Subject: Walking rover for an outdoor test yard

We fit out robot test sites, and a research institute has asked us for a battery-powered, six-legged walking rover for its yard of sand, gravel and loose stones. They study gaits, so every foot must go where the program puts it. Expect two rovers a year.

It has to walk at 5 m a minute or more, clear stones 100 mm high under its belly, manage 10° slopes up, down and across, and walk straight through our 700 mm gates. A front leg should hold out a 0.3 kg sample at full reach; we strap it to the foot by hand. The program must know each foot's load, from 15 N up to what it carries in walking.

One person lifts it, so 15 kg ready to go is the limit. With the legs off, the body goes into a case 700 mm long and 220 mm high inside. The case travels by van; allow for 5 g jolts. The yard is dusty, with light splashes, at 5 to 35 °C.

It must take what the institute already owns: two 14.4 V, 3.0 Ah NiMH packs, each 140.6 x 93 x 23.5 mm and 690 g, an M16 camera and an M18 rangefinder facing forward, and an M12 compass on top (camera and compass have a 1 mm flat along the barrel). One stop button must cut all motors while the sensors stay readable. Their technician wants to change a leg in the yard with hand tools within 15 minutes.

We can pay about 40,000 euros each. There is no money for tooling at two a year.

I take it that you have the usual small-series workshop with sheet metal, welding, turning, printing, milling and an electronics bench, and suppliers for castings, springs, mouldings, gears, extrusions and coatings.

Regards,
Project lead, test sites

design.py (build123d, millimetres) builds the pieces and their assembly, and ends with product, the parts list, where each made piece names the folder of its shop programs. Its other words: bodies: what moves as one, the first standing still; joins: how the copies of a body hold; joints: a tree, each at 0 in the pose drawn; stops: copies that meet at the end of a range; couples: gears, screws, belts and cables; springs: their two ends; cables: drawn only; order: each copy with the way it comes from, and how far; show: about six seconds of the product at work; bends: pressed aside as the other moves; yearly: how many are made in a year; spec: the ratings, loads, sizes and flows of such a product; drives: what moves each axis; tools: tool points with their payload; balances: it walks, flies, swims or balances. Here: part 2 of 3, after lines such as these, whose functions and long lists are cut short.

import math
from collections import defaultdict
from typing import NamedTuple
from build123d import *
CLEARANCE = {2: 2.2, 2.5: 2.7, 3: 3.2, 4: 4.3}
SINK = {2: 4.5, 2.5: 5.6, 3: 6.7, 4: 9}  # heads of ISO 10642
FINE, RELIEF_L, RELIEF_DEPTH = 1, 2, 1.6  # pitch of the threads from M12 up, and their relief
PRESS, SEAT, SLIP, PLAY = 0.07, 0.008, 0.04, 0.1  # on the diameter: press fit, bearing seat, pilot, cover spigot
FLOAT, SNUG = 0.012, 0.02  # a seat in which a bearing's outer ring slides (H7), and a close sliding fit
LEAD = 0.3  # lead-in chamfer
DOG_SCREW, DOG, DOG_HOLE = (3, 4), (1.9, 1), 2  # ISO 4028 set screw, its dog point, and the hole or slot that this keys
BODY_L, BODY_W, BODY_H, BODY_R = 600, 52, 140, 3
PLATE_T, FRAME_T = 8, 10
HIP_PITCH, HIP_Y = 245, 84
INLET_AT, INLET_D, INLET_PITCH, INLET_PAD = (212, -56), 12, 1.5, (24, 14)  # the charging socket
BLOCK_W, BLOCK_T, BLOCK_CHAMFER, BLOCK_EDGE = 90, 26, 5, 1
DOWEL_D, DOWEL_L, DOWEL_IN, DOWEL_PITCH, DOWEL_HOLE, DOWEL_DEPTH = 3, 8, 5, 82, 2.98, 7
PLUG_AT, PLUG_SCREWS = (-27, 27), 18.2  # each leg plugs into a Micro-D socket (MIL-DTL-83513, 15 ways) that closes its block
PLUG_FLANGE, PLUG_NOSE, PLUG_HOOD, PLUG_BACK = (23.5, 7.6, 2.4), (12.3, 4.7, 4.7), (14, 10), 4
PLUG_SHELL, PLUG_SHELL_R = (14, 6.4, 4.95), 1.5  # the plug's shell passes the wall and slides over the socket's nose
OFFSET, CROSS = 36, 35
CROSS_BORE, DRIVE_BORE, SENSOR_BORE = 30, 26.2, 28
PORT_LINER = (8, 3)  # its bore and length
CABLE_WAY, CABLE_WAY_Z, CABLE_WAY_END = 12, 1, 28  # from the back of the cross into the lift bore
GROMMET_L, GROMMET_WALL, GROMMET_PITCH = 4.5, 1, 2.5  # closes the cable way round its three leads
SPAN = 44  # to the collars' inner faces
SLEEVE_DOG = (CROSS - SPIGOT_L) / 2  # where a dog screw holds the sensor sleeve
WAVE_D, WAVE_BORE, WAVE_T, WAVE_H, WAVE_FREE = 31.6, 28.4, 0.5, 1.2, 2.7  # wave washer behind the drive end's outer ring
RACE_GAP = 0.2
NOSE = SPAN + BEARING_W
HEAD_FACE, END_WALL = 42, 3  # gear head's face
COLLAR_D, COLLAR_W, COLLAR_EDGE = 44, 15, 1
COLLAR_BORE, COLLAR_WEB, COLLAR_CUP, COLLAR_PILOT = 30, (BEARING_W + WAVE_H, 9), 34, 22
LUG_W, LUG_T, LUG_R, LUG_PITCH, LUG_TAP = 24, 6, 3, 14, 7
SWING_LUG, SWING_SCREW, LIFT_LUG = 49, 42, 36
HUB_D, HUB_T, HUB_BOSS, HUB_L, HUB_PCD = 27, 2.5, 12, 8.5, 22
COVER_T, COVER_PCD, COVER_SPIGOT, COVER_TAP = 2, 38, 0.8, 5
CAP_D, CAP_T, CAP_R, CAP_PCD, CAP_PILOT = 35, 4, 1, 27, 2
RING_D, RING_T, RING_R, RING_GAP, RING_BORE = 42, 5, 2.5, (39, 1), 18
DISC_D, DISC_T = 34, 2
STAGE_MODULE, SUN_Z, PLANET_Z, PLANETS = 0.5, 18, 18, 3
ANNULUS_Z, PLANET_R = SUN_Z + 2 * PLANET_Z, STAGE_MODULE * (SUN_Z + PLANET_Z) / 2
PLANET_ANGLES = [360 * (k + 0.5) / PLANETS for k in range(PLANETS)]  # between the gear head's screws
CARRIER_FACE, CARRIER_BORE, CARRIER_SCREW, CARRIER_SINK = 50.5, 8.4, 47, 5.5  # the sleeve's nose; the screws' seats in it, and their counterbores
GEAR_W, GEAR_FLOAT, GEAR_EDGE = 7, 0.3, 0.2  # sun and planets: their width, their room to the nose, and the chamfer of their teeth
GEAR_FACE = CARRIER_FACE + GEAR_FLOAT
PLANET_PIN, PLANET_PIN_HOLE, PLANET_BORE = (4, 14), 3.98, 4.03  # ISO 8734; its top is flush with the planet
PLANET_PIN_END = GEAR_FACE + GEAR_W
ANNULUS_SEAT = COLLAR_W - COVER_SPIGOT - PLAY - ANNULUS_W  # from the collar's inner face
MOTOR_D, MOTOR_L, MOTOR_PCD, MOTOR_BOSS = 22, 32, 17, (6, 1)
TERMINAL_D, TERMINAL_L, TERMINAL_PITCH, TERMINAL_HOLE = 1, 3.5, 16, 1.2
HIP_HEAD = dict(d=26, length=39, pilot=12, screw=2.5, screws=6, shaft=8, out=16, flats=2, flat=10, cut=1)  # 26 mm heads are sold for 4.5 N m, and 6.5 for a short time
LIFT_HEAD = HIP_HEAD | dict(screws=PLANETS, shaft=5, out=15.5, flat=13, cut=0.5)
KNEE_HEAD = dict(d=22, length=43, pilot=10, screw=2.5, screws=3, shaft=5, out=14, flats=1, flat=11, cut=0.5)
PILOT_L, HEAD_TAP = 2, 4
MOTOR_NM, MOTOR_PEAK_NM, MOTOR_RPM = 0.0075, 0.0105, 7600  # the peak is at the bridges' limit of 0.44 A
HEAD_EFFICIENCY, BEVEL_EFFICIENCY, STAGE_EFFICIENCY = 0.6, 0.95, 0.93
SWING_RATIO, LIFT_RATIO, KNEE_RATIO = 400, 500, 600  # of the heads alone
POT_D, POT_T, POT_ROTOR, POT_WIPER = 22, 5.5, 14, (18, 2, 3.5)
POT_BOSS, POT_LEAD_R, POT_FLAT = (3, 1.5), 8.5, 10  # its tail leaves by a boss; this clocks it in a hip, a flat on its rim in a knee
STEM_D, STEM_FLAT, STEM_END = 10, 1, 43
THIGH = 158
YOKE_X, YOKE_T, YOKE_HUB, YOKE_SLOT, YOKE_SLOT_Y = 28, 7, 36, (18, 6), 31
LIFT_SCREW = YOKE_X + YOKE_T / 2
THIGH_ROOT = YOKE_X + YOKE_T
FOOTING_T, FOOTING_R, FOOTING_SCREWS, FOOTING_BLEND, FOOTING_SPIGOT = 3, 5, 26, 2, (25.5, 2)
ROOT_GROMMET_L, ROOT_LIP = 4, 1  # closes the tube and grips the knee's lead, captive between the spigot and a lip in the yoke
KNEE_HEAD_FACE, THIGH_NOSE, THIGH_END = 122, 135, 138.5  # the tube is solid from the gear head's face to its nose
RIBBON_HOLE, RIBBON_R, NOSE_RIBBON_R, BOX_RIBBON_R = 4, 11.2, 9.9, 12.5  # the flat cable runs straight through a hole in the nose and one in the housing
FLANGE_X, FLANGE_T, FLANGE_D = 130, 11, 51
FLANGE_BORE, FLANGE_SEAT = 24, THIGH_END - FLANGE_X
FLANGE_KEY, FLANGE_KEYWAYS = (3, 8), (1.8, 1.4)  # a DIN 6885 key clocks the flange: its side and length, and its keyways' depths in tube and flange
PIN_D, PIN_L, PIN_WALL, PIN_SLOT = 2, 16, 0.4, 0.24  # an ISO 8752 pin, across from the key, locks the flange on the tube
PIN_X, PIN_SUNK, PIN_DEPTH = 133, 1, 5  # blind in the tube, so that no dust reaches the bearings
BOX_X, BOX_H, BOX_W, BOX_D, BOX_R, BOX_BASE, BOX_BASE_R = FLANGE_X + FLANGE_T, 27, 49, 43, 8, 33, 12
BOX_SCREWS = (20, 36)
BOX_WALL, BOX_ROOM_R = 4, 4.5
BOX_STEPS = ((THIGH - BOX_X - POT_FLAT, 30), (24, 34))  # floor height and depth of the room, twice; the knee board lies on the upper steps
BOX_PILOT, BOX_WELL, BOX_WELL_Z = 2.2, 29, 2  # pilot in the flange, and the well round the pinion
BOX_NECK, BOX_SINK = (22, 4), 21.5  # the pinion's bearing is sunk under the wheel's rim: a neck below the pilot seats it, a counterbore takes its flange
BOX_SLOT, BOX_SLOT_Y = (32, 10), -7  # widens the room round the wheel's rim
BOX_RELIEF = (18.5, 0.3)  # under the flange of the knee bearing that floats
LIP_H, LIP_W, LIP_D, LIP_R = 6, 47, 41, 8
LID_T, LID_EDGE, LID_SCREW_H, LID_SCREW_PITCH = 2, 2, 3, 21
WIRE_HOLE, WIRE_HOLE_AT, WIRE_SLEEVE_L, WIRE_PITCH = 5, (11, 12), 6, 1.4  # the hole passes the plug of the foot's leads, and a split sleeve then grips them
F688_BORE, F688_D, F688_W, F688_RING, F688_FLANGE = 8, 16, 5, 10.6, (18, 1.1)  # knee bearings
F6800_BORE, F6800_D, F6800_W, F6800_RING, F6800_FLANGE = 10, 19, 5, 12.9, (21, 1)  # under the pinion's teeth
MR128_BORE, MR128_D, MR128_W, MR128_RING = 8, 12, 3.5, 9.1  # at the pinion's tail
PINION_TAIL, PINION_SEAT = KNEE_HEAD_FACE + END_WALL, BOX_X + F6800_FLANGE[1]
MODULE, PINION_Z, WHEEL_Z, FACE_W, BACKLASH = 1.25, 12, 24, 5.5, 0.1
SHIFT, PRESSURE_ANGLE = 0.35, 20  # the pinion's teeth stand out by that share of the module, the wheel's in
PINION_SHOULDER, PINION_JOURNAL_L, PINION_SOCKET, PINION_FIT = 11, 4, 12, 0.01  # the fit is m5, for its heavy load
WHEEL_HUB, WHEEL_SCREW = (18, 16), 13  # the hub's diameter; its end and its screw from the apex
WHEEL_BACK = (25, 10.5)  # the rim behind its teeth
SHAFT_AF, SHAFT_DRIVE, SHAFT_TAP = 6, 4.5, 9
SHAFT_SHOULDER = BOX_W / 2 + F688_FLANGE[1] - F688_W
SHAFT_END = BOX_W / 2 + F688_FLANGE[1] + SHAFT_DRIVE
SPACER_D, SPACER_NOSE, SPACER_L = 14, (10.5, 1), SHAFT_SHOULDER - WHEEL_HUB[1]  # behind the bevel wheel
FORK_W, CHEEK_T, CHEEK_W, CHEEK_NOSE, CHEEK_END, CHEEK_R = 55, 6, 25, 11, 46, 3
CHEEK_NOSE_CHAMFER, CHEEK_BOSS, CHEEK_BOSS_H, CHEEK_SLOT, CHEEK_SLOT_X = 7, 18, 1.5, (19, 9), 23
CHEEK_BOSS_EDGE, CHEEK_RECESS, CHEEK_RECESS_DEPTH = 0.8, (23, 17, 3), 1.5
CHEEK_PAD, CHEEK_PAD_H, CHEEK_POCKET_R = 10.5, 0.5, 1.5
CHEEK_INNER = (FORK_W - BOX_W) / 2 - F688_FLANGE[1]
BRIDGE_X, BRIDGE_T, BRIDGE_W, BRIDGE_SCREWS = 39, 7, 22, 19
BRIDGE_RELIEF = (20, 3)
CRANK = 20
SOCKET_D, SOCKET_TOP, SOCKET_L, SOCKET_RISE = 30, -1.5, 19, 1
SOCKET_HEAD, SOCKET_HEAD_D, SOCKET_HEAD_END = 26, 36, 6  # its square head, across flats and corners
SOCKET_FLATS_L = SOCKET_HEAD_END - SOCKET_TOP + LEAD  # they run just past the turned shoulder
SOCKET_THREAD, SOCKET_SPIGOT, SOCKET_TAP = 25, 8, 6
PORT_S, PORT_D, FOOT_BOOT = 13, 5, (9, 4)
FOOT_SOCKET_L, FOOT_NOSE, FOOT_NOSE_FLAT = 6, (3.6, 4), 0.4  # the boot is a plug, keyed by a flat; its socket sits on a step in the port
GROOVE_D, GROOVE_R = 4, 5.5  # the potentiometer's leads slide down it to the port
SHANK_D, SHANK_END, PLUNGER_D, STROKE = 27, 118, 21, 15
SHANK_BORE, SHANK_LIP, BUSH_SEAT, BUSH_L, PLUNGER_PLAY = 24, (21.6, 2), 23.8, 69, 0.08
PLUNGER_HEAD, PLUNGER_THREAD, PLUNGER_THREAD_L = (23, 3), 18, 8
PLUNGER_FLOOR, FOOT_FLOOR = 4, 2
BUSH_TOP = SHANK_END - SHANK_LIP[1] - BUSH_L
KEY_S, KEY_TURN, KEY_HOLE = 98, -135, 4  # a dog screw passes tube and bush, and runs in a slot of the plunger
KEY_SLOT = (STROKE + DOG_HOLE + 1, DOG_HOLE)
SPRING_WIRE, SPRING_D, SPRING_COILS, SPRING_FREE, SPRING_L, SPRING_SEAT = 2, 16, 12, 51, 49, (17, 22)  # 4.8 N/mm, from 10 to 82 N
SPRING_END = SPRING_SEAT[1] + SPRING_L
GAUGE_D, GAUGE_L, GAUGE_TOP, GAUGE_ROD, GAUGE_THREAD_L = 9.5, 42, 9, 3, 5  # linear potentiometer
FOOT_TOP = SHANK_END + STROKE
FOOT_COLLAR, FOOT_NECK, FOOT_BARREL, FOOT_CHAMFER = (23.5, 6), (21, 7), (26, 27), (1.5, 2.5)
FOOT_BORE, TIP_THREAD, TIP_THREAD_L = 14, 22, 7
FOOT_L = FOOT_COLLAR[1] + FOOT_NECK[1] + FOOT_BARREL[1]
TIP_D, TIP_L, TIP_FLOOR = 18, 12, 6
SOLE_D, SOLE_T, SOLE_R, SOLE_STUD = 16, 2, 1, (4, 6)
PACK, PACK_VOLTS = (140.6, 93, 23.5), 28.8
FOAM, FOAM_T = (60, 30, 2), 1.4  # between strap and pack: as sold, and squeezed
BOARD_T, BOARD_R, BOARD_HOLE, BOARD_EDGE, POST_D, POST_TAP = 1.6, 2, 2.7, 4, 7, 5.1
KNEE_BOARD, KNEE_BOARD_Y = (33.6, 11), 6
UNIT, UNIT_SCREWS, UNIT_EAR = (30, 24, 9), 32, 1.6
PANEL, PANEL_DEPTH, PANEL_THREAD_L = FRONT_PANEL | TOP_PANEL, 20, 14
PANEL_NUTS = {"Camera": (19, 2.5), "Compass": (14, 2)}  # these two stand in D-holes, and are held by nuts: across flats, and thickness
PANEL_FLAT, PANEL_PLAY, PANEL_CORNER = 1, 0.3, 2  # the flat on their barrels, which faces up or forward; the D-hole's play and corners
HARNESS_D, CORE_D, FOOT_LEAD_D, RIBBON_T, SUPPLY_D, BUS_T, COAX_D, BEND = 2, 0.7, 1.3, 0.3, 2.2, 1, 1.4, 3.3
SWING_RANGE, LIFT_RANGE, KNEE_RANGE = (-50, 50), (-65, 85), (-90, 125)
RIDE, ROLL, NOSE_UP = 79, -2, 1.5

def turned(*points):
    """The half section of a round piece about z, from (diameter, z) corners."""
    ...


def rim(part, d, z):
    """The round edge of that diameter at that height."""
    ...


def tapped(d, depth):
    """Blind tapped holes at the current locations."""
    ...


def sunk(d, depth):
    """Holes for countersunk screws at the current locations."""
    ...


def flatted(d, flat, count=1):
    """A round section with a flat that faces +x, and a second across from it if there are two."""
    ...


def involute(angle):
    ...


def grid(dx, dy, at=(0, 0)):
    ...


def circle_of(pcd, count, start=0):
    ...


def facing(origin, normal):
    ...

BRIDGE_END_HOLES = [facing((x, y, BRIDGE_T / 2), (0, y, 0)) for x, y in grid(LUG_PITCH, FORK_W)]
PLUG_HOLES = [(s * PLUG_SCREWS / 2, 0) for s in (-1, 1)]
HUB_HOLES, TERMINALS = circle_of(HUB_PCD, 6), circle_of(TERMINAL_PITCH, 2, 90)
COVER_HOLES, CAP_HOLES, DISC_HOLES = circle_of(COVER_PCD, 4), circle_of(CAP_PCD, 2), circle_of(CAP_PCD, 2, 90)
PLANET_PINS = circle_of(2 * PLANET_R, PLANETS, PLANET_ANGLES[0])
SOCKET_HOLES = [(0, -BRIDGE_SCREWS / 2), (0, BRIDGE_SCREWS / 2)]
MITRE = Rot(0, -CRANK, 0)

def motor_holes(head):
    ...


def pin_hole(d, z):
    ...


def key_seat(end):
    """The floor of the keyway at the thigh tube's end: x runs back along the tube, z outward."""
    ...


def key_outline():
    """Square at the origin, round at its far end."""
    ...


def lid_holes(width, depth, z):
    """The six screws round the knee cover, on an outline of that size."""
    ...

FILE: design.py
def make_knee_housing():
    """Widens from the flange to the cover; the bevel pair and the potentiometer go in from above. The knee bearing at +y locates the shaft, the one at -y floats."""
    pilot, seat, axis = FLANGE_BORE - SLIP, F6800_D - SEAT, THIGH - BOX_X
    with BuildPart() as box:
        for z, depth, radius in ((0, BOX_BASE, BOX_BASE_R), (BOX_H, BOX_D, BOX_R)):
            with BuildSketch(Plane.XY.offset(z)):
                RectangleRounded(depth, BOX_W, radius)
        loft(ruled=True)
        with BuildSketch(Plane.XY.offset(BOX_H)):
            RectangleRounded(LIP_D - PLAY, LIP_W - PLAY, LIP_R)
        extrude(amount=LIP_H - PLAY)
        for floor, depth in BOX_STEPS:
            with BuildSketch(Plane.XY.offset(floor)):
                RectangleRounded(depth, BOX_W - 2 * BOX_WALL, BOX_ROOM_R)
            extrude(amount=BOX_H + LIP_H, mode=Mode.SUBTRACT)
        with BuildSketch(Plane.XY.offset(BOX_STEPS[0][0])), Locations((0, BOX_SLOT_Y)):
            SlotOverall(*BOX_SLOT)
        extrude(amount=BOX_H, mode=Mode.SUBTRACT)
        for d, length in ((pilot, BOX_PILOT), BOX_NECK):
            with BuildSketch():
                Circle(d / 2)
            extrude(amount=-length)
        chamfer(rim(box, pilot, -BOX_PILOT), LEAD)
        for d, floor in ((BOX_WELL, BOX_WELL_Z), (BOX_SINK, 0)):
            with BuildSketch(Plane.XY.offset(floor)):
                Circle(d / 2)
            extrude(amount=BOX_H, mode=Mode.SUBTRACT)
        Hole(seat / 2)
        with Locations((-BOX_RIBBON_R, 0)):
            Hole(RIBBON_HOLE / 2)
        with Locations(grid(*BOX_SCREWS)):
            Hole(2.5 / 2, BOX_STEPS[0][0] + 1)
        for side, d, sunk_by in ((1, F688_D - SEAT, 0), (-1, F688_D + FLOAT, BOX_RELIEF[1])):
            with Locations(facing((0, side * (BOX_W / 2 - sunk_by), axis), (0, side, 0))):
                CounterSinkHole(d / 2, d / 2 + LEAD, 2 * BOX_WALL, 90)
        with Locations(facing((0, -BOX_W / 2, axis), (0, -1, 0))):
            Hole(BOX_RELIEF[0] / 2, BOX_RELIEF[1])
        with Locations(lid_holes(LIP_W, LIP_D, BOX_H + LID_SCREW_H)):
            Hole(2 / 2, BOX_WALL + 1)
        with Locations(facing((BOX_D / 2, *WIRE_HOLE_AT), (1, 0, 0))):
            Hole(WIRE_HOLE / 2, 2 * BOX_WALL)
    return box.part


def make_knee_cover():
    width, depth = LIP_W + 2 * LID_T, LIP_D + 2 * LID_T
    with BuildPart() as cover:
        with BuildSketch():
            RectangleRounded(depth, width, LIP_R + LID_T)
        extrude(amount=LIP_H + LID_T)
        fillet(cover.edges().group_by(Axis.Z)[-1], LID_EDGE)
        with BuildSketch():
            RectangleRounded(LIP_D, LIP_W, LIP_R)
        extrude(amount=LIP_H, mode=Mode.SUBTRACT)
        with Locations(lid_holes(width, depth, LID_SCREW_H)):
            Hole(CLEARANCE[2] / 2, LID_T + 1)
    return cover.part


def make_knee_shaft():
    """One long flat turns wheel and potentiometer, two at each end turn the cheeks.."""
    body, journal = STEM_D - SLIP, F688_BORE + SEAT
    with BuildPart() as shaft:
        revolve(turned((0, -SHAFT_END), (journal, -SHAFT_END), (journal, -WHEEL_HUB[1]), (body, -WHEEL_HUB[1]),
                       (body, SHAFT_SHOULDER), (journal, SHAFT_SHOULDER), (journal, SHAFT_END), (0, SHAFT_END)))
        chamfer(rim(shaft, journal, -SHAFT_END) + rim(shaft, journal, SHAFT_END), LEAD)
        with BuildSketch(Plane.XY.offset(SHAFT_SHOULDER)), Locations((STEM_D - STEM_FLAT, 0)):
            Rectangle(STEM_D, STEM_D)
        extrude(amount=-SHAFT_SHOULDER - WHEEL_HUB[1], mode=Mode.SUBTRACT)
        with Locations(Plane.XZ), GridLocations(SHAFT_AF - SLIP + STEM_D, 2 * SHAFT_END, 2, 2):
            Box(STEM_D, 2 * SHAFT_DRIVE, STEM_D, mode=Mode.SUBTRACT)
        with Locations((0, 0, -SHAFT_END), (0, 0, SHAFT_END)):
            tapped(3, SHAFT_TAP)
    return shaft.part


def make_wheel_spacer():
    """Clamped between the shaft's shoulder and the bearing's inner ring, it sets the bevel wheel's mounting distance and takes its thrust.."""
    bore, step = F688_BORE + SLIP, SPACER_L - SPACER_NOSE[1]
    with BuildPart() as spacer:
        revolve(turned((bore, 0), (SPACER_D, 0), (SPACER_D, step), (SPACER_NOSE[0], step), (SPACER_NOSE[0], SPACER_L), (bore, SPACER_L)))
    return spacer.part


# Lower leg


def make_cheek():
    """Inner face on z = 0, the knee axis at the origin."""
    with BuildPart() as cheek:
        with BuildSketch() as outline:
            with Locations((-CHEEK_NOSE, 0)):
                Rectangle(CHEEK_NOSE + CHEEK_END, CHEEK_W, align=(Align.MIN, Align.CENTER))
            chamfer(outline.vertices().group_by(Axis.X)[0], CHEEK_NOSE_CHAMFER)
            fillet(outline.vertices(), CHEEK_R)
            with Locations((CHEEK_SLOT_X, 0)):
                SlotOverall(*CHEEK_SLOT, mode=Mode.SUBTRACT)
        extrude(amount=CHEEK_T)
        with BuildSketch(Plane.XY.offset(CHEEK_PAD_H - CHEEK_INNER)):
            Circle(CHEEK_BOSS / 2)
        extrude(amount=CHEEK_INNER - CHEEK_PAD_H + CHEEK_T + CHEEK_BOSS_H)
        chamfer(rim(cheek, CHEEK_BOSS, CHEEK_T + CHEEK_BOSS_H), CHEEK_BOSS_EDGE)
        with BuildSketch(Plane.XY.offset(CHEEK_T)), Locations((CHEEK_SLOT_X, 0)):
            RectangleRounded(*CHEEK_RECESS)
        extrude(amount=-CHEEK_RECESS_DEPTH, mode=Mode.SUBTRACT)
        with BuildSketch(Plane.XY.offset(-CHEEK_INNER)):  # bears on the inner ring alone
            Circle(CHEEK_PAD / 2)
        extrude(amount=CHEEK_PAD_H)
        with BuildSketch(Plane.XY.offset(-CHEEK_INNER)):
            RectangleRounded(F688_BORE + PLAY, SHAFT_AF, CHEEK_POCKET_R)
        extrude(amount=SHAFT_DRIVE + LEAD, mode=Mode.SUBTRACT)
        with Locations((0, 0, CHEEK_T + CHEEK_BOSS_H)):
            sunk(3, CHEEK_T)
        with Locations((BRIDGE_X, -LUG_PITCH / 2, CHEEK_T), (BRIDGE_X, LUG_PITCH / 2, CHEEK_T)):
            sunk(3, CHEEK_T)
    return cheek.part


def make_bridge():
    """Joins the cheeks; the socket is screwed to its face at z = BRIDGE_T."""
    chord, depth = BRIDGE_RELIEF
    radius = chord**2 / (8 * depth) + depth / 2
    with BuildPart() as bridge:
        with BuildSketch():
            Rectangle(BRIDGE_W, FORK_W)
            with Locations((depth - radius - BRIDGE_W / 2, 0)):  # lets the foot's leads pass
                Circle(radius, mode=Mode.SUBTRACT)
        extrude(amount=BRIDGE_T)
        with Locations(Rot(180, 0, 0)), Locations([(x - SOCKET_RISE, y) for x, y in SOCKET_HOLES]):
            sunk(3, BRIDGE_T)
        with Locations(BRIDGE_END_HOLES):
            tapped(3, LUG_TAP)
    return bridge.part


def make_shank_socket():
    """Its square head is mitred to crank the lower leg; it seats the spring and holds the linear potentiometer."""
    core, end = SOCKET_THREAD - RELIEF_DEPTH, SOCKET_L + SOCKET_SPIGOT
    with BuildPart() as socket:
        revolve(turned((0, SOCKET_TOP), (SOCKET_HEAD_D, SOCKET_TOP), (SOCKET_HEAD_D, SOCKET_HEAD_END), (SOCKET_D, SOCKET_HEAD_END), (SOCKET_D, SOCKET_L),
                       (core, SOCKET_L), (core, SOCKET_L + RELIEF_L), (SOCKET_THREAD, SOCKET_L + RELIEF_L),
                       (SOCKET_THREAD, end), (SPRING_SEAT[0], end), SPRING_SEAT, (GAUGE_D + SLIP, SPRING_SEAT[1]), (GAUGE_D + SLIP, GAUGE_TOP), (0, GAUGE_TOP)))
        chamfer(rim(socket, SOCKET_THREAD, end), 0.7 * FINE)
        chamfer(rim(socket, SOCKET_D, SOCKET_L), LEAD)
        with BuildSketch(Plane.XY.offset(SOCKET_TOP)):
            Circle(SOCKET_HEAD_D)
            Rectangle(SOCKET_HEAD, SOCKET_HEAD, mode=Mode.SUBTRACT)
        extrude(amount=SOCKET_FLATS_L, mode=Mode.SUBTRACT)
        split(bisect_by=Plane(MITRE), keep=Keep.TOP)
        with Locations(MITRE), Locations(SOCKET_HOLES):
            tapped(3, SOCKET_TAP)
        with Locations(facing((0, SOCKET_D / 2, PORT_S), (0, 1, 0))):
            CounterBoreHole(GROOVE_D / 2, PORT_D / 2, FOOT_SOCKET_L, SOCKET_D / 2)
        with BuildSketch(Plane.XY.offset(PORT_S - GROOVE_D / 2)), Locations((0, GROOVE_R)):
            Circle(GROOVE_D / 2)
        extrude(amount=end, mode=Mode.SUBTRACT)
        with Locations(facing((0, -SOCKET_D / 2, PORT_S), (0, -1, 0))):
            Hole(3 / 2, SOCKET_D / 2)
    return socket.part


def make_shank_tube():
    lip, thread_end = SHANK_END - SHANK_LIP[1], SOCKET_L + SOCKET_SPIGOT + 2 * FINE
    with BuildPart() as tube:
        revolve(turned((SOCKET_THREAD, SOCKET_L), (SHANK_D, SOCKET_L), (SHANK_D, SHANK_END), (SHANK_LIP[0], SHANK_END), (SHANK_LIP[0], lip),
                       (BUSH_SEAT, lip), (BUSH_SEAT, BUSH_TOP), (SHANK_BORE, BUSH_TOP - 1), (SHANK_BORE, thread_end), (SOCKET_THREAD, thread_end)))
        chamfer(rim(tube, SHANK_D, SHANK_END), LEAD)
        with Locations(facing((0, SHANK_D / 2, KEY_S), (0, 1, 0))):
            Hole(DOG_SCREW[0] / 2, DOG_SCREW[1])
    return tube.part


def make_guide_bush():
    """Guides the plunger, and is captive between its head and the tube's lip.."""
    seat, bore = BUSH_SEAT + PLAY, PLUNGER_D + PLAY  # pressed in, the bore closes by what the outside is too large
    with BuildPart() as bush:
        revolve(turned((bore, 0), (seat, 0), (seat, BUSH_L), (bore, BUSH_L)))
        chamfer(rim(bush, seat, BUSH_L) + rim(bush, bore, 0), LEAD)
        with Locations(facing((0, seat / 2, KEY_S - BUSH_TOP), (0, 1, 0))):
            Hole(KEY_HOLE / 2, KEY_HOLE)
    return bush.part


def make_plunger():
    """The underside of its head lies on z = 0; the spring stands in it on a floor, into which the potentiometer's rod is screwed."""
    rod, end, top, bore = PLUNGER_D - PLUNGER_PLAY, FOOT_TOP - BUSH_TOP, -PLUNGER_HEAD[1], PLUNGER_THREAD - FINE
    thread, floor = end - PLUNGER_THREAD_L - 2 * FINE, SPRING_END - BUSH_TOP
    with BuildPart() as plunger:
        revolve(turned((GAUGE_ROD, floor), (SPRING_SEAT[0], floor), (SPRING_SEAT[0], top), (PLUNGER_HEAD[0], top), (PLUNGER_HEAD[0], 0), (rod, 0), (rod, end),
                       (PLUNGER_THREAD, end), (PLUNGER_THREAD, thread), (bore, thread), (bore, floor + PLUNGER_FLOOR), (GAUGE_ROD, floor + PLUNGER_FLOOR)))
        chamfer(rim(plunger, rod, end) + rim(plunger, PLUNGER_HEAD[0], top), LEAD)
        with BuildSketch(Plane((0, rod / 2, KEY_S + STROKE / 2 - BUSH_TOP), (0, 0, 1), (0, 1, 0))):
            SlotOverall(*KEY_SLOT)
        extrude(amount=-DOG[1], mode=Mode.SUBTRACT)
    return plunger.part


def make_foot_spring():
    with BuildPart() as spring:
        revolve(turned((SPRING_D - 2 * SPRING_WIRE, 0), (SPRING_D, 0), (SPRING_D, SPRING_L), (SPRING_D - 2 * SPRING_WIRE, SPRING_L)))
    return spring.part


def make_foot_sleeve():
    """Screwed into the plunger; its collar, on z = 0, ends the stroke against the tube."""
    core, neck, barrel, bore = PLUNGER_THREAD - RELIEF_DEPTH, FOOT_COLLAR[1], FOOT_COLLAR[1] + FOOT_NECK[1], TIP_THREAD - FINE
    thread = FOOT_L - TIP_THREAD_L - 2 * FINE
    with BuildPart() as sleeve:
        revolve(turned((FOOT_BORE, -PLUNGER_THREAD_L), (PLUNGER_THREAD, -PLUNGER_THREAD_L), (PLUNGER_THREAD, -RELIEF_L), (core, -RELIEF_L), (core, 0), (FOOT_COLLAR[0], 0), FOOT_COLLAR,
                       (FOOT_NECK[0], neck), (FOOT_NECK[0], barrel), (FOOT_COLLAR[0], barrel), (FOOT_BARREL[0], barrel + FOOT_CHAMFER[1]), (FOOT_BARREL[0], FOOT_L - FOOT_CHAMFER[1]),
                       (FOOT_BARREL[0] - FOOT_CHAMFER[0], FOOT_L), (TIP_THREAD, FOOT_L), (TIP_THREAD, thread), (bore, thread), (bore, barrel + FOOT_FLOOR), (FOOT_BORE, barrel + FOOT_FLOOR)))
        chamfer(rim(sleeve, PLUNGER_THREAD, -PLUNGER_THREAD_L), 0.7 * FINE)
        chamfer(rim(sleeve, FOOT_COLLAR[0], 0), 2 * LEAD)
    return sleeve.part


def make_foot_tip():
    """Its threaded plug ends flush with the sleeve on z = 0."""
    with BuildPart() as tip:
        revolve(turned((FOOT_BORE, -TIP_THREAD_L), (TIP_THREAD, -TIP_THREAD_L), (TIP_THREAD, 0), (TIP_D, 0), (TIP_D, TIP_L), (SOLE_STUD[0], TIP_L),
                       (SOLE_STUD[0], TIP_L - TIP_FLOOR), (FOOT_BORE, TIP_L - TIP_FLOOR)))
        chamfer(rim(tip, TIP_THREAD, -TIP_THREAD_L), 0.7 * FINE)
        chamfer(rim(tip, TIP_D, TIP_L), 2 * LEAD)
    return tip.part


# Bought parts


def make_screw(kind, d, length):
    """Socket and cross-recess screws, their bearing face (a countersunk or set screw's top) on z = 0."""
    head = {"ISO4762": {2: 3.8, 2.5: 4.5, 3: 5.5}, "ISO7380": {2.5: 4.7, 3: 5.7, 4: 7.6}, "ISO7045": {2: 4}, "ISO10642": SINK, "ISO4026": {d: d}}[kind][d]
    top = {"ISO4762": d, "ISO7380": 0.55 * d, "ISO7045": 0.8 * d}.get(kind, 0)
    shape = {"ISO4762": [(d, 0), (head, 0), (head, 0.9 * top), (head - 0.2 * top, top)], "ISO7380": [(d, 0), (head, 0), (head, 0.15 * top), (0.8 * head, 0.7 * top), (0.5 * head, top)],
             "ISO7045": [(d, 0), (head, 0), (head, 0.45 * top), (0.6 * head, top)], "ISO10642": [(d, (d - head) / 2), (head, 0)], "ISO4026": [(d, 0)]}[kind]
    with BuildPart() as screw:
        revolve(turned((0, -length), (0.8 * d, -length), (d, 0.1 * d - length), *shape, (0, top)))
        with BuildSketch(Plane.XY.offset(top)):
            if kind == "ISO7045":
                Rectangle(d, d / 4)
                Rectangle(d / 4, d)
            else:
                RegularPolygon({"ISO4762": 0.4, "ISO4026": 0.25}.get(kind, 0.32) * d, 6, major_radius=False)
        extrude(amount=-0.4 * d, mode=Mode.SUBTRACT)
    return screw.part


def make_dog_screw():
    """Its top lies on z = 0."""
    d, length = DOG_SCREW
    with BuildPart() as screw:
        add(make_screw("ISO4026", d, length - DOG[1]))
        with BuildSketch(Plane.XY.offset(-length)):
            Circle(DOG[0] / 2)
        extrude(amount=DOG[1])
    return screw.part


def make_wave_washer():
    """Three waves, at their working height."""
    wave = (WAVE_H - WAVE_T) / 2
    edges = [Edge.make_spline([(x, y, wave + wave * math.cos(3 * math.atan2(y, x))) for x, y in circle_of(d, 36)], periodic=True) for d in (WAVE_BORE, WAVE_D)]
    with BuildPart() as washer:
        extrude(Face.make_surface_from_curves(*edges), amount=WAVE_T, dir=(0, 0, 1))
    return washer.part


def make_dowel(d=DOWEL_D, length=DOWEL_L):
    with BuildPart() as pin:
        Cylinder(d / 2, length, align=(Align.CENTER, Align.CENTER, Align.MIN))
        chamfer(pin.edges().filter_by(GeomType.CIRCLE), LEAD)
    return pin.part


def make_spring_pin():
    with BuildPart() as pin:
        revolve(turned((PIN_D - 2 * PIN_WALL, -PIN_L), (PIN_D, -PIN_L), (PIN_D, 0), (PIN_D - 2 * PIN_WALL, 0)))
        chamfer(rim(pin, PIN_D, 0) + rim(pin, PIN_D, -PIN_L), PIN_WALL / 2)
        Box(PIN_D, PIN_SLOT, 2 * PIN_L, align=(Align.MIN, Align.CENTER, Align.CENTER), mode=Mode.SUBTRACT)
    return pin.part


def make_flange_key():
    with BuildPart() as key:
        extrude(key_outline(), FLANGE_KEY[0])
        chamfer(key.faces().sort_by(Axis.X)[0].edges(), LEAD)
    return key.part

def make_gear_motor(head):
    """The gear head's face on z = 0, the motor below it."""
    back = -head["length"] - MOTOR_L
    with BuildPart() as case:
        revolve(turned((0, back), (MOTOR_D - 1, back), (MOTOR_D - PLAY, back + 0.5), (MOTOR_D - PLAY, -head["length"]), (head["d"], -head["length"]), (head["d"], -0.5), (head["d"] - 1, 0),
                       (head["pilot"], 0), (head["pilot"], PILOT_L), (head["shaft"] + 0.2, PILOT_L), (head["shaft"] + 0.2, -HEAD_TAP), (0, -HEAD_TAP)))
        with Locations(motor_holes(head)):
            Hole(head["screw"] / 2, HEAD_TAP)
        with Locations(Plane.XY.offset(back)):
            Cylinder(MOTOR_BOSS[0] / 2, 2 * MOTOR_BOSS[1])
            with Locations(TERMINALS):
                Cylinder(TERMINAL_D / 2, 2 * TERMINAL_L)
    return case.part


def make_gear_shaft(head):
    with BuildPart() as shaft:
        revolve(turned((0, -HEAD_TAP), (head["shaft"], -HEAD_TAP), (head["shaft"], head["out"] - LEAD), (head["shaft"] - 2 * LEAD, head["out"]), (0, head["out"])))
        with Locations((0, 0, head["out"])), PolarLocations(head["shaft"] - head["cut"], head["flats"]):
            Box(head["shaft"], head["shaft"], 2 * head["flat"], mode=Mode.SUBTRACT)
    return shaft.part


def make_ring(bore, d, width, flange=None):
    """A sleeve, or one ring of a ball bearing, on z = 0."""
    rise = [(d, width - flange[1]), (flange[0], width - flange[1]), (flange[0], width)] if flange else [(d, width)]
    with BuildPart() as ring:
        revolve(turned((bore, 0), (d, 0), *rise, (bore, width)))
    return ring.part


def make_pot_case():
    """It reads the middle of its track when the rotor's flat faces the boss."""
    with BuildPart() as case:
        bore, room, low, high = POT_ROTOR + RACE_GAP, POT_WIPER[0] + RACE_GAP, POT_WIPER[1] - PLAY / 2, POT_WIPER[2] + PLAY / 2
        revolve(turned((bore, 0), (POT_D, 0), (POT_D, POT_T), (bore, POT_T), (bore, high), (room, high), (room, low), (bore, low)))
        split(bisect_by=Plane.XZ.offset(POT_FLAT), keep=Keep.BOTTOM)
        with BuildSketch(), Locations((POT_LEAD_R, 0)):
            Circle(POT_BOSS[0] / 2)
        extrude(amount=-POT_BOSS[1])
    return case.part


def make_pot_rotor():
    with BuildPart() as rotor:
        d, low, high = POT_WIPER
        revolve(turned((0, PLAY), (POT_ROTOR, PLAY), (POT_ROTOR, low), (d, low), (d, high), (POT_ROTOR, high), (POT_ROTOR, POT_T - PLAY), (0, POT_T - PLAY)))
        extrude(flatted(STEM_D, STEM_FLAT - SLIP / 2), POT_T, mode=Mode.SUBTRACT)
    return rotor.part


def bevel_gear(teeth, mate, shift, *hub):
    """Straight bevel teeth, their apex at the origin and the hub's corners toward -z; a gap lies on +x."""
    cone, length = math.atan2(teeth, mate), MODULE * math.hypot(teeth, mate) / 2
    back, toe = length * math.tan(cone), 1 - FACE_W / length
    at = lambda h, k=1: (2 * k * (length * math.sin(cone) + h * math.cos(cone)), k * (h * math.sin(cone) - length * math.cos(cone)))
    pressure = math.radians(PRESSURE_ANGLE)
    base, width, tip = back * math.cos(pressure), MODULE * (math.pi / 2 - 2 * shift * math.tan(pressure)) + BACKLASH, (1 + shift) * MODULE

    def flank(h, side):
        half = width / (2 * back) - involute(pressure) + involute(math.acos(min(1, base / (back + h))))
        return (back + h) * math.cos(half) - back, side * (back + h) * math.sin(half)

    heel = Plane((at(0)[0] / 2, 0, at(0)[1]), (math.cos(cone), 0, math.sin(cone)), (-math.sin(cone), 0, math.cos(cone)))
    with BuildSketch(heel) as gap:
        with BuildLine():
            sides = [ThreePointArc(*[flank((h + shift) * MODULE, side) for h in (-1.25, 0.2, 1.4)]) for side in (-1, 1)]
            Line(sides[0] @ 0, sides[1] @ 0)
            Line(sides[0] @ 1, sides[1] @ 1)
        make_face()
    cutter = Solid.make_loft([scale(gap.sketch, k, about=(0, 0, 0)).wire() for k in (1.05, toe - 0.05)], ruled=True)
    under, inner = (at((shift - 1.6) * MODULE, k) for k in (1, toe))
    with BuildPart() as gear:
        revolve(turned((0, hub[0][1]), *hub, under, at(tip), at(tip, toe), inner, (0, inner[1])))
        with PolarLocations(0, teeth):
            add(cutter, mode=Mode.SUBTRACT)
    return gear.part


def make_bevel_pinion():
    """Cut on its shaft, which runs in two bearings; the gear head's shaft slides into the D-bore in its tail and gives torque only."""
    tail, seat, journal, body = PINION_TAIL - THIGH, PINION_SEAT - THIGH, MR128_BORE - SEAT, F6800_BORE + PINION_FIT
    with BuildPart() as pinion:
        add(bevel_gear(PINION_Z, WHEEL_Z, SHIFT, (journal, tail), (journal, tail + PINION_JOURNAL_L), (body, tail + PINION_JOURNAL_L + 1), (body, seat), (PINION_SHOULDER, seat)))
        chamfer(rim(pinion, journal, tail), LEAD)
        extrude(Pos(0, 0, tail) * flatted(KNEE_HEAD["shaft"] + SLIP, KNEE_HEAD["cut"]), PINION_SOCKET, mode=Mode.SUBTRACT)
    return pinion.part


def make_bevel_wheel():
    with BuildPart() as wheel:
        add(bevel_gear(WHEEL_Z, PINION_Z, -SHIFT, (WHEEL_HUB[0], -WHEEL_HUB[1]), (WHEEL_HUB[0], -WHEEL_BACK[1]), (WHEEL_BACK[0], -WHEEL_BACK[1])))
        extrude(flatted(STEM_D, STEM_FLAT - SLIP / 2), -WHEEL_HUB[1], mode=Mode.SUBTRACT)
        with Locations(facing((WHEEL_HUB[0] / 2, 0, -WHEEL_SCREW), (1, 0, 0))):
            Hole(4 / 2, WHEEL_HUB[0] / 2)
    return wheel.part


def make_gauge_case():
    with BuildPart() as case:
        revolve(turned((0, 0), (GAUGE_D, 0), (GAUGE_D, GAUGE_L), (GAUGE_ROD + PLAY, GAUGE_L), (GAUGE_ROD + PLAY, GAUGE_L - 2 * STROKE), (0, GAUGE_L - 2 * STROKE)))
    return case.part


def make_gauge_rod():
    """Its threaded end stands on z = 0."""
    with BuildPart() as rod:
        Cylinder(GAUGE_ROD / 2, 2 * STROKE + GAUGE_THREAD_L, align=(Align.CENTER, Align.CENTER, Align.MAX))
    return rod.part


def make_sole():
    with BuildPart() as sole:
        revolve(turned((0, -SOLE_STUD[1]), (SOLE_STUD[0], -SOLE_STUD[1]), (SOLE_STUD[0], 0), (SOLE_D, 0), (SOLE_D, SOLE_T), (0, SOLE_T)))
        fillet(rim(sole, SOLE_D, SOLE_T), SOLE_R)
    return sole.part


def make_foot_socket():
    """Its mouth lies on z = 0.."""
    with BuildPart() as part:
        Cylinder((PORT_D - SLIP) / 2, FOOT_SOCKET_L, align=(Align.CENTER, Align.CENTER, Align.MAX))
        extrude(flatted(FOOT_NOSE[0], FOOT_NOSE_FLAT), -FOOT_NOSE[1] - LEAD, mode=Mode.SUBTRACT)
    return part.part


def make_foot_plug():
    """Its boot stands on z = 0."""
    with BuildPart() as part:
        Cylinder(FOOT_BOOT[0] / 2, FOOT_BOOT[1], align=(Align.CENTER, Align.CENTER, Align.MIN))
        fillet(rim(part, *FOOT_BOOT), FOOT_BOOT[1] / 2)
        extrude(flatted(FOOT_NOSE[0], FOOT_NOSE_FLAT), -FOOT_NOSE[1])
    return part.part


def make_lead_sleeve():
    with BuildPart() as sleeve:
        with BuildSketch():
            Circle(WIRE_HOLE / 2)
            with GridLocations(0, WIRE_PITCH, 1, 2):
                Circle(FOOT_LEAD_D / 2, mode=Mode.SUBTRACT)
        extrude(amount=WIRE_SLEEVE_L)
    return sleeve.part


def make_hip_grommet():
    """A cup with a pierced floor, which lies outside z = 0."""
    with BuildPart() as grommet:
        add(Pos(0, 0, GROMMET_WALL - GROMMET_L) * make_ring(CABLE_WAY - 2 * GROMMET_WALL, CABLE_WAY, GROMMET_L))
        with BuildSketch():
            Circle(CABLE_WAY / 2)
            with GridLocations(GROMMET_PITCH, 0, 3, 1):
                Circle(HARNESS_D / 2, mode=Mode.SUBTRACT)
        extrude(amount=GROMMET_WALL)
    return grommet.part


def plug_flange(hole):
    with BuildSketch() as flange:
        RectangleRounded(*PLUG_FLANGE[:2], BOARD_R)
        with Locations(PLUG_HOLES):
            Circle(hole / 2, mode=Mode.SUBTRACT)
    return flange.sketch


def make_leg_socket():
    """Its tapped flange lies under z = 0, in the recess inside the block's wall."""
    with BuildPart() as part:
        extrude(plug_flange(2), -PLUG_FLANGE[2])
        with BuildSketch():
            SlotOverall(*PLUG_NOSE[:2])
        extrude(amount=PLUG_NOSE[2])
        with BuildSketch():
            RectangleRounded(PLUG_HOOD[0], PLUG_FLANGE[1], BOARD_R)
        extrude(amount=-PLUG_FLANGE[2] - PLUG_BACK)
    return part.part


def make_leg_plug():
    """Its flange stands on z = 0, over its shell; the leads leave its potted hood sideways."""
    with BuildPart() as part:
        extrude(plug_flange(CLEARANCE[2]), PLUG_FLANGE[2])
        with BuildSketch():
            RectangleRounded(PLUG_HOOD[0], PLUG_FLANGE[1], BOARD_R)
        extrude(amount=PLUG_HOOD[1])
        with BuildSketch():
            RectangleRounded(*PLUG_SHELL[:2], PLUG_SHELL_R)
            SlotOverall(PLUG_NOSE[0] + PLAY, PLUG_NOSE[1] + PLAY, mode=Mode.SUBTRACT)
        extrude(amount=-PLUG_SHELL[2])
    return part.part


def make_charging_socket():
    with BuildPart() as inlet:
        revolve(turned((0, -PLATE_T), (INLET_D, -PLATE_T), (INLET_D, 7), (16.7, 7), (16.7, 22), (7, 22), (7, 10), (0, 10)))
        fillet(rim(inlet, 16.7, 22), 3)
        with BuildSketch(Plane.XY, Plane.XY.offset(5.5)):
            RegularPolygon(7.5, 6, major_radius=False)
        extrude(amount=3.5)
    return inlet.part


def make_pack():
    """Four sticks of three sub-C cells between end caps, in shrink sleeve."""
    with BuildPart() as pack:
        Box(*PACK, align=(Align.CENTER, Align.CENTER, Align.MIN))
        fillet(pack.edges().filter_by(Axis.X), PACK[2] / 2 - 1)
        fillet(pack.faces().filter_by(Axis.X).edges(), 1)
    return pack.part


def make_foam():
    with BuildPart() as pad:
        Box(*FOAM[:2], FOAM_T, align=(Align.CENTER, Align.CENTER, Align.MIN))
    return pad.part


def make_unit():
    """A cased module with two ears."""
    with BuildPart() as unit:
        with BuildSketch():
            SlotCenterToCenter(UNIT_SCREWS, POST_D + 1, rotation=90)
            with GridLocations(0, UNIT_SCREWS, 1, 2):
                Circle(BOARD_HOLE / 2, mode=Mode.SUBTRACT)
        extrude(amount=UNIT_EAR)
        with BuildSketch():
            RectangleRounded(*UNIT[:2], BOARD_R)
        extrude(amount=UNIT[2])
    return unit.part


def make_panel_part(name):
    """A threaded barrel behind z = 0, and its face in front."""
    d = PANEL[name][1]
    front = {"Camera": [(19, 0), (19, 5), (13, 5), (12, 3.5), (0, 4)], "Rangefinder": [(21, 0), (21, 3), (15, 3), (15, 2), (0, 2)],
             "Stop button": [(20, 0), (20, 5), (13, 5), (13, 9), (26, 10), (26, 14), (20, 17), (0, 18)], "Main switch": [(16, 0), (16, 3), (5, 3), (6, 14), (4, 16), (0, 16)],
             "Modem aerial": [(14, 0), (14, 4), (9, 5), (7, 48), (4, 50), (0, 50)], "Video aerial": [(14, 0), (14, 4), (9, 5), (7, 26), (4, 28), (0, 28)],
             "Compass": [(16, 0), (16, 3), (10, 3), (10, 22), (30, 22), (30, 31), (26, 33), (0, 33)]}[name]
    with BuildPart() as part:
        revolve(turned((0, -PANEL_DEPTH), (d - 2, -PANEL_DEPTH), (d - 2, -PANEL_THREAD_L - 1), (d, -PANEL_THREAD_L), (d, 0), *front))
        if name in PANEL_NUTS:
            with Locations((d / 2 - PANEL_FLAT, 0)):
                Box(d, d, PANEL_DEPTH, align=(Align.MIN, Align.CENTER, Align.MAX), mode=Mode.SUBTRACT)
    return part.part


def make_panel_nut(name):
    """It seats on z = 0."""
    across, thickness = PANEL_NUTS[name]
    with BuildPart() as nut:
        with BuildSketch():
            RegularPolygon(across / 2, 6, major_radius=False)
            Circle(PANEL[name][1] / 2, mode=Mode.SUBTRACT)
        extrude(amount=thickness)
    return nut.part


# Where every copy stands, in the order of assembly

BODY = Pos(0, 0, RIDE) * Rot(ROLL, -NOSE_UP, 0)
ALONG, FLIP = Rot(0, 90, 0), Rot(180, 0, 0)
UP, DOWN, OUT = (0, 0, 1), (0, 0, -1), (1, 0, 0)
places, bodies = defaultdict(list), defaultdict(list, body=[])
joins, joints, drives, couples, stops, springs, bends, tools, cables, order, soles = ([] for _ in range(11))


def point(frame, *xyz):
    return [round(v, 4) for v in (frame * Pos(*xyz or (0, 0, 0))).position]


def toward(frame, way):
    return [round(v, 6) for v in (frame * Pos(way)).position - frame.position]


def z_at(frame, z):
    return frame * Pos(0, 0, z)


def put(steps, *copies, way=UP, travel=25):
    """One step: copies, each (piece, body, place), that come from `way` of the first. Gives their names."""
    names = []
    for piece, body, place in copies:
        places[piece].append(place)
        names.append(f"{piece}-{len(places[piece])}")
        bodies[body].append(names[-1])
    steps.append({"put": names, "from": toward(copies[0][2], way), "travel": travel})
    return names if len(names) > 1 else names[0]


def screws(steps, piece, body, frame, pattern, travel=20):
    return put(steps, *[(piece, body, frame * Pos(p)) for p in pattern], travel=travel)


def hang(steps, name, group, frame, way, travel):
    """A sub-assembly is built aside and then put in place."""
    order.append({"group": name, "steps": group})
    steps.append({"put": ["@" + name], "from": toward(frame, way), "travel": travel})


def link_frames(leg):
    """Mount, hip, thigh, fork and lower leg: x runs outward along each."""
    mount = BODY * Pos(leg.x, leg.side * HIP_Y, 0) * Rot(0, 0, 90 * leg.side)
    hip = mount * Rot(0, 0, leg.swing)
    thigh = hip * Pos(OFFSET, 0, 0) * Rot(0, -leg.lift, 0)
    fork = thigh * Pos(THIGH, 0, 0) * Rot(0, leg.knee, 0)
    return mount, hip, thigh, fork, fork * Pos(BRIDGE_X + BRIDGE_T / 2, 0, SOCKET_RISE) * Rot(0, CRANK, 0)


def drive_cases(leg):
    """Swing and lift motor cases: z points to the drive end, x to the side where their cable runs."""
    hip = link_frames(leg)[1]
    return hip * FLIP * Rot(0, 0, 90 * leg.hand), hip * Pos(OFFSET, 0, 0) * Rot(90 * leg.hand, 0, 0) * Rot(0, 0, 180)


def motor_back(face, head):
    """Where a gear motor's board lies."""
    return z_at(face, -head["length"] - MOTOR_L - MOTOR_BOSS[1]) * FLIP


def gear_motor_in(steps, leg, axis, head, body, face, turning_body, turning, travel):
    """The gear motor gets its board, and goes in from behind."""
    group = []
    motor, shaft = put(group, (f"{axis} gear motor", body, face), (f"{axis} gear shaft", turning_body, turning))
    joins.append([put(group, ("Knee motor board" if axis == "Knee" else "Motor board", body, motor_back(face, head))), motor, "solder"])
    hang(steps, f"{leg.name} {axis.lower()} motor", group, face, DOWN, travel)
    return [motor, shaft]


def stage_place(leg, teeth, angle=PLANET_ANGLES[0], r=0):
    """A gear of the lift's stage, turned as the ring has turned it: the sun, or with `r` the planet at that angle."""
    rolled = (leg.hand * leg.lift + 180 - angle) * ANNULUS_Z / teeth
    return drive_cases(leg)[1] * Rot(0, 0, angle) * Pos(r, 0, 0) * Rot(0, 0, 180 / teeth + rolled if r else -rolled)


def lift_stage(steps, leg, turning, thigh, collar):
    """Ring, sun and planets slide in from the collar's open end. Gives the names of the ring, the sun and the planets."""
    ring = put(steps, ("Ring gear", thigh, z_at(turning, SPAN + ANNULUS_SEAT)))
    sun = put(steps, ("Sun gear", f"{leg.name} sun", z_at(stage_place(leg, SUN_Z), GEAR_FACE)))
    planets = put(steps, *[("Planet gear", f"{leg.name} planet {k}", z_at(stage_place(leg, PLANET_Z, angle, PLANET_R), GEAR_FACE)) for k, angle in enumerate(PLANET_ANGLES, 1)])
    joins.append([ring, collar, "glue"])  # bedded in retaining compound, which takes up the play at its flats
    return ring, sun, planets


def hip_drive(steps, leg, axis, cross, case, turning, other):
    """Swing or lift: `case` stands with the cross, `turning` with the collars; z of both points to the drive end. Gives the motor's two parts, and the lift's gears."""
    hip, back, lid, group = f"{leg.name} hip", turning * FLIP, SPAN + COLLAR_W, []
    clocked, stem = case * FLIP * Rot(0, 0, -90 * leg.hand), back * Rot(0, 0, 90 * leg.hand * (axis == "Lift"))  # these two lie alike where the angle is 0
    if axis == "Swing":
        drive = put(steps, ("Drive sleeve", hip, case))
        by = gear_motor_in(steps, leg, axis, HIP_HEAD, hip, z_at(case, HEAD_FACE), other, z_at(turning, HEAD_FACE), 85)
        screws(steps, "Hip motor screw", hip, z_at(case, HEAD_FACE + END_WALL), motor_holes(HIP_HEAD))
    else:
        drive = put(steps, ("Lift drive sleeve", hip, case))
        joins.extend([pin, drive, "press"] for pin in screws(steps, "Planet pin", hip, z_at(case, PLANET_PIN_END - PLANET_PIN[1]), PLANET_PINS))
        by = gear_motor_in(steps, leg, axis, LIFT_HEAD, hip, z_at(case, HEAD_FACE), f"{leg.name} sun", z_at(stage_place(leg, SUN_Z), HEAD_FACE), 85)
        screws(steps, "Lift motor screw", hip, z_at(case, CARRIER_SCREW), motor_holes(LIFT_HEAD))
    sensor = put(group, ("Sensor sleeve", hip, clocked))
    pot, rotor = put(group, ("Potentiometer", hip, z_at(clocked, NOSE - POT_T)), ("Potentiometer rotor", other, z_at(stem, NOSE - POT_T)))
    hang(steps, f"{leg.name} {axis.lower()} sensor", group, clocked, UP, 40)
    put(steps, ("Dog screw", hip, clocked * facing((CROSS_BORE / 2 + DOG_SCREW[1] - DOG[1], 0, SLEEVE_DOG), OUT)))
    joins.extend([[drive, cross, "press"], [pot, sensor, "glue"]])
    collars, gears = [], None
    for end, sleeve, kind in ((turning, drive, "drive"), (back, sensor, "sensor")):
        inner, _ = put(steps, ("Hip bearing inner", hip, z_at(end, SPAN)), ("Hip bearing outer", other, z_at(end, SPAN)))
        if kind == "drive":
            put(steps, ("Wave washer", other, z_at(end, NOSE)))
        collars.append(put(steps, (f"{axis} {kind} collar", other, z_at(end, SPAN))))
        joins.append([inner, sleeve, "press"])
    if axis == "Swing":
        put(steps, ("Output hub", other, z_at(turning, SPAN + COLLAR_WEB[1])))
        screws(steps, "Hub screw", other, z_at(turning, SPAN + COLLAR_WEB[1] + HUB_T), HUB_HOLES)
    else:
        gears = lift_stage(steps, leg, turning, other, collars[0])
    put(steps, ("Skid cover" if axis == "Swing" else "End cover", other, z_at(turning, lid)))
    screws(steps, "Cover screw", other, z_at(turning, lid + COVER_T), COVER_HOLES)
    if axis == "Swing":
        cap = put(steps, ("Hip cap", other, z_at(stem, lid)))
    else:
        put(steps, ("Cap ring", other, z_at(back, lid)))
        cap = put(steps, ("Sensor disc", other, z_at(stem, lid + RING_T - DISC_T)))
    joins.append([cap, rotor, "press"])
    screws(steps, "Cap screw", other, z_at(back, lid + (CAP_T if axis == "Swing" else RING_T)), CAP_HOLES)
    return by, gears


def plug_place(leg):
    """On the outer face of the hip block."""
    return PLATES[leg.side] * Pos(leg.side * leg.x, 0) * FLIP * Pos(*PLUG_AT, BLOCK_T)


def knee_board_place(along):
    """It bridges the shaft between wheel and potentiometer, and faces the cover."""
    return along * Pos(0, KNEE_BOARD_Y, BOX_X + BOX_STEPS[1][0])


def lug_screws(steps, body, frame, radius, height):
    for end in (frame, frame * FLIP):
        screws(steps, "Lug screw", body, z_at(end, height), [(radius, -LUG_PITCH / 2), (radius, LUG_PITCH / 2)])


def driven(leg, axis, on, moves, frame, way, limits, posed, by, ratio, efficiency):
    name = f"{leg.name} {axis}"
    joints.append({"name": name, "type": "hinge", "on": on, "moves": moves, "at": point(frame), "axis": toward(frame, way), "range": [v - posed for v in limits]})
    rated, peak = (round(torque * ratio * efficiency, 1) for torque in (MOTOR_NM, MOTOR_PEAK_NM))
    drives.append({"joint": name, "by": by, "rated": rated, "peak": peak, "speed": round(6 * MOTOR_RPM / ratio), "brake": False})


def build_leg(steps, leg):
    mount, at_hip, at_thigh, at_fork, at_shank = link_frames(leg)
    hip, thigh, rotor, shank, foot = (f"{leg.name} {link}" for link in ("hip", "thigh", "pinion", "lower leg", "foot"))

    # Hip
    group, across = [], Rot(90 * leg.hand, 0, 0)
    cross = put(group, ("Hip cross", hip, at_hip))
    joins.append([put(group, ("Port liner", hip, at_hip * ALONG * Pos(0, 0, OFFSET + CROSS / 2 - PORT_LINER[1]))), cross, "glue"])
    joins.append([put(group, ("Web liner", hip, at_hip * facing((CROSS_BORE / 2, 0, CABLE_WAY_Z), OUT)), way=DOWN, travel=45), cross, "glue"])
    joins.append([put(group, ("Hip grommet", hip, at_hip * Plane((-CROSS / 2, 0, CABLE_WAY_Z), UP, (-1, 0, 0)).location)), cross, "press"])
    swing_by, _ = hip_drive(group, leg, "Swing", cross, drive_cases(leg)[0], mount * Rot(0, 180, 0), "body")
    lift_by, (ring, sun, planets) = hip_drive(group, leg, "Lift", cross, drive_cases(leg)[1], at_thigh * across, thigh)
    hang(steps, hip, group, mount, OUT, 60)
    lug_screws(steps, "body", mount * Rot(0, 180, 0), SWING_SCREW, SPAN + LUG_T)
    put(steps, ("Leg plug", "body", plug_place(leg)))
    screws(steps, "Plug screw", "body", z_at(plug_place(leg), PLUG_FLANGE[2]), PLUG_HOLES)

    # Knee box; its flange is screwed on while a straight driver reaches the screws
    along, box = at_thigh * ALONG, []
    spin = along * Rot(0, 0, 180 / PINION_Z - (leg.knee - 90) * WHEEL_Z / PINION_Z)
    housing = put(box, ("Knee housing", thigh, z_at(along, BOX_X)))
    flange = put(box, ("Knee flange", thigh, z_at(along, FLANGE_X)), way=DOWN)
    screws(box, "Flange screw", thigh, z_at(along, FLANGE_X) * FLIP, grid(*BOX_SCREWS))
    inner, outer = put(box, ("Pinion bearing inner", rotor, z_at(spin, PINION_SEAT - F6800_W)), ("Pinion bearing outer", thigh, z_at(along, PINION_SEAT - F6800_W)), travel=40)
    pinion = put(box, ("Bevel pinion", rotor, z_at(spin, THIGH)), travel=55)
    joins.extend([[inner, pinion, "press"], [outer, housing, "press"]])

    # Thigh; the pinion finds the gear shaft's flat, and the keyway its key, before the flange's seat grips. The wheel's set screw faces the cover, and the pinion's teeth stand in its gaps
    group, upright = [], Rot(-90, 0, 0) * Rot(0, 0, -90)
    axle = at_fork * upright
    tube = put(group, ("Thigh tube", thigh, z_at(along, THIGH_ROOT)))
    put(group, ("Yoke", thigh, z_at(along, YOKE_X)), way=DOWN)
    screws(group, "Footing screw", thigh, z_at(along, THIGH_ROOT + FOOTING_T), grid(FOOTING_SCREWS, FOOTING_SCREWS))
    _, outer = put(group, ("Tail bearing inner", rotor, z_at(spin, PINION_TAIL)), ("Tail bearing outer", thigh, z_at(along, PINION_TAIL)))
    knee_by = gear_motor_in(group, leg, "Knee", KNEE_HEAD, thigh, z_at(along, KNEE_HEAD_FACE), rotor, z_at(spin, KNEE_HEAD_FACE), 125)
    screws(group, "Knee motor screw", thigh, z_at(along, THIGH_NOSE), motor_holes(KNEE_HEAD), travel=25)
    joins.append([put(group, ("Flange key", thigh, along * key_seat(THIGH_END).location)), tube, "glue"])  # bedded in retaining compound, which seals the keyways
    hang(group, f"{leg.name} knee box", box, along, UP, 25)
    joins.extend([[outer, tube, "press"], [flange, tube, "press"]])
    joins.append([put(group, ("Spring pin", thigh, along * pin_hole(FLANGE_D - 2 * PIN_SUNK, PIN_X))), flange, "press"])
    wheel = put(group, ("Bevel wheel", shank, axle))
    group[-1].update({"from": toward(along, UP), "travel": 35})
    pot_z = BOX_W / 2 - BOX_WALL - POT_T
    pot, wiper = put(group, ("Potentiometer", thigh, z_at(at_thigh * Pos(THIGH, 0, 0) * upright, pot_z)), ("Potentiometer rotor", shank, z_at(axle, pot_z)), way=(0, 1, 0), travel=35)
    shaft = put(group, ("Knee shaft", shank, axle), travel=70)
    put(group, ("Wheel spacer", shank, z_at(axle, -WHEEL_HUB[1]) * FLIP))
    joins.extend([[pot, housing, "glue"], [wiper, shaft, "glue"]])
    sides = (at_fork * Rot(90, 0, 0), at_fork * Rot(-90, 0, 0))
    for side in sides:
        inner, outer = put(group, ("Knee bearing inner", shank, z_at(side, SHAFT_SHOULDER)), ("Knee bearing outer", thigh, z_at(side, SHAFT_SHOULDER)))
        joins.append([inner, shaft, "press"])
    joins.append([outer, housing, "press"])
    put(group, ("Wheel set screw", shank, z_at(axle, -WHEEL_SCREW) * ALONG * Pos(0, 0, STEM_D / 2 - STEM_FLAT + 4)))

    # Flat cable, potentiometer's tail and the foot's leads are plugged on the knee board while the box is open
    junction = put(group, ("Knee board", thigh, knee_board_place(along)))
    liner = put(group, ("Lead sleeve", thigh, along * Plane((BOX_STEPS[0][1] / 2 - 1, WIRE_HOLE_AT[0], BOX_X + WIRE_HOLE_AT[1]), DOWN, OUT).location))
    joins.extend([[junction, housing, "glue"], [liner, housing, "press"]])
    put(group, ("Knee cover", thigh, z_at(along, BOX_X + BOX_H)))
    for hole in lid_holes(LIP_W + 2 * LID_T, LIP_D + 2 * LID_T, BOX_X + BOX_H + LID_SCREW_H):
        put(group, ("Knee cover screw", thigh, along * hole))
    for side in sides:
        put(group, ("Cheek", shank, z_at(side, FORK_W / 2)))
        put(group, ("Pivot screw", shank, z_at(side, FORK_W / 2 + CHEEK_T + CHEEK_BOSS_H)))

    # The knee's lead is plugged straight into the thigh's root, and the split grommet is closed round it and pushed past the yoke's lip
    put(group, ("Thigh grommet", thigh, z_at(along, YOKE_X + ROOT_LIP)), way=DOWN, travel=10)
    hang(steps, thigh, group, at_thigh, OUT, 30)
    lug_screws(steps, thigh, at_thigh * across, LIFT_SCREW, SPAN + LUG_T)

    # Lower leg; the potentiometer's leads are drawn out of the port and soldered to the foot socket, and the tube is screwed on over all that moves
    group, guide, down = [], [], at_shank * ALONG
    keyed, port = down * Rot(0, 0, KEY_TURN), down * facing((0, SOCKET_D / 2, PORT_S), (0, 1, 0))
    top = put(group, ("Shank socket", shank, down))
    put(group, ("Linear potentiometer", shank, z_at(down, GAUGE_TOP)), ("Linear potentiometer rod", foot, z_at(down, SPRING_END + GAUGE_THREAD_L)))
    put(group, ("Socket set screw", shank, down * facing((0, -GAUGE_D / 2 - 10, PORT_S), (0, -1, 0))))
    inlet = put(group, ("Foot socket", shank, port))
    buffer = put(group, ("Foot buffer", shank, z_at(down, SOCKET_L + SOCKET_SPIGOT)), travel=55)
    spring = put(group, ("Foot spring", shank, z_at(down, SPRING_SEAT[1])), travel=60)
    plunger = put(group, ("Plunger", foot, z_at(keyed, BUSH_TOP)), travel=40)
    barrel = put(guide, ("Shank tube", shank, keyed))
    bush = put(guide, ("Guide bush", shank, z_at(keyed, BUSH_TOP)), way=DOWN, travel=105)
    hang(group, f"{leg.name} guide", guide, down, UP, 120)
    put(group, ("Dog screw", shank, keyed * facing((0, SHANK_D / 2 + PLAY, KEY_S), (0, 1, 0))))
    sleeve = put(group, ("Foot sleeve", foot, z_at(down, FOOT_TOP)))
    joins.extend([[inlet, top, "glue"], [buffer, top, "glue"], [bush, barrel, "press"], [put(group, ("Foot tip", foot, z_at(down, FOOT_TOP + FOOT_L))), sleeve, "glue"]])
    soles.append(put(group, ("Sole", foot, z_at(down, FOOT_TOP + FOOT_L + TIP_L))))
    bridge = at_fork * ALONG * Pos(0, 0, BRIDGE_X - BRIDGE_T / 2)
    put(group, ("Bridge", shank, bridge), way=DOWN)
    screws(group, "Socket screw", shank, bridge * Pos(-SOCKET_RISE, 0, 0) * FLIP, SOCKET_HOLES)
    hang(steps, shank, group, at_fork, OUT, 30)
    for side in sides:
        screws(steps, "Cheek screw", shank, z_at(side, FORK_W / 2 + CHEEK_T), [(BRIDGE_X, -LUG_PITCH / 2), (BRIDGE_X, LUG_PITCH / 2)])
    joins.append([put(steps, ("Foot plug", shank, port), travel=10), inlet, "press"])  # the foot's leads belong to the knee, and are plugged in from outside

    # Axes
    driven(leg, "swing", "body", hip, mount, UP, SWING_RANGE, leg.swing, swing_by, SWING_RATIO, HEAD_EFFICIENCY)
    driven(leg, "lift", hip, thigh, at_thigh, (0, -1, 0), LIFT_RANGE, leg.lift, lift_by, LIFT_RATIO * ANNULUS_Z / SUN_Z, HEAD_EFFICIENCY * STAGE_EFFICIENCY)
    for k, (planet, at) in enumerate(zip(planets, PLANET_PINS), 1):
        name = f"{leg.name} planet {k}"
        joints.append({"name": name, "type": "hinge", "on": hip, "moves": name, "at": point(drive_cases(leg)[1], *at, GEAR_FACE + GEAR_W / 2), "axis": toward(at_thigh, (0, -1, 0))})
        couples.append({"follows": name, "drive": f"{leg.name} lift", "ratio": ANNULUS_Z / PLANET_Z, "between": [planet, ring]})
    name = f"{leg.name} sun"
    joints.append({"name": name, "type": "hinge", "on": hip, "moves": name, "at": point(drive_cases(leg)[1], 0, 0, HEAD_FACE), "axis": toward(at_thigh, (0, -1, 0))})
    couples.append({"follows": name, "drive": f"{leg.name} planet 1", "ratio": -PLANET_Z / SUN_Z, "between": [sun, planets[0]]})
    driven(leg, "knee", thigh, shank, at_fork, (0, 1, 0), KNEE_RANGE, leg.knee, knee_by, KNEE_RATIO * WHEEL_Z / PINION_Z, HEAD_EFFICIENCY * BEVEL_EFFICIENCY)
    joints.append({"name": rotor, "type": "hinge", "on": thigh, "moves": rotor, "at": point(along, 0, 0, KNEE_HEAD_FACE), "axis": toward(along, UP)})
    couples.append({"follows": rotor, "drive": f"{leg.name} knee", "ratio": -WHEEL_Z / PINION_Z, "between": [pinion, wheel]})
    joints.append({"name": foot, "type": "slide", "on": shank, "moves": foot, "at": point(down, 0, 0, BUSH_TOP + BUSH_L / 2), "axis": toward(down, DOWN), "range": [0, STROKE]})  # drawn unloaded
    stops.extend([{"joint": foot, "at": 0, "between": [plunger, bush]}, {"joint": foot, "at": STROKE, "between": [sleeve, barrel]}])
    springs.append({"copy": spring, "from": [shank, point(down, 0, 0, SPRING_SEAT[1])], "to": [foot, point(down, 0, 0, SPRING_END)]})
    bends.append([buffer, plunger])
    tools.append({"on": soles[-1], "at": point(down, 0, 0, FOOT_TOP + FOOT_L + TIP_L + SOLE_T), "payload_kg": 0.3})  # what a raised leg carries at full reach


# Outer face of each plate, z inward
PLATES = {side: BODY * Plane((0, side * BODY_W / 2, 0), (side, 0, 0), (0, -side, 0)).location for side in (-1, 1)}
DECK = z_at(PLATES[1], PLATE_T)
FRONT = BODY * Plane((BODY_L / 2, 0, 0), (0, 0, 1), (-1, 0, 0)).location
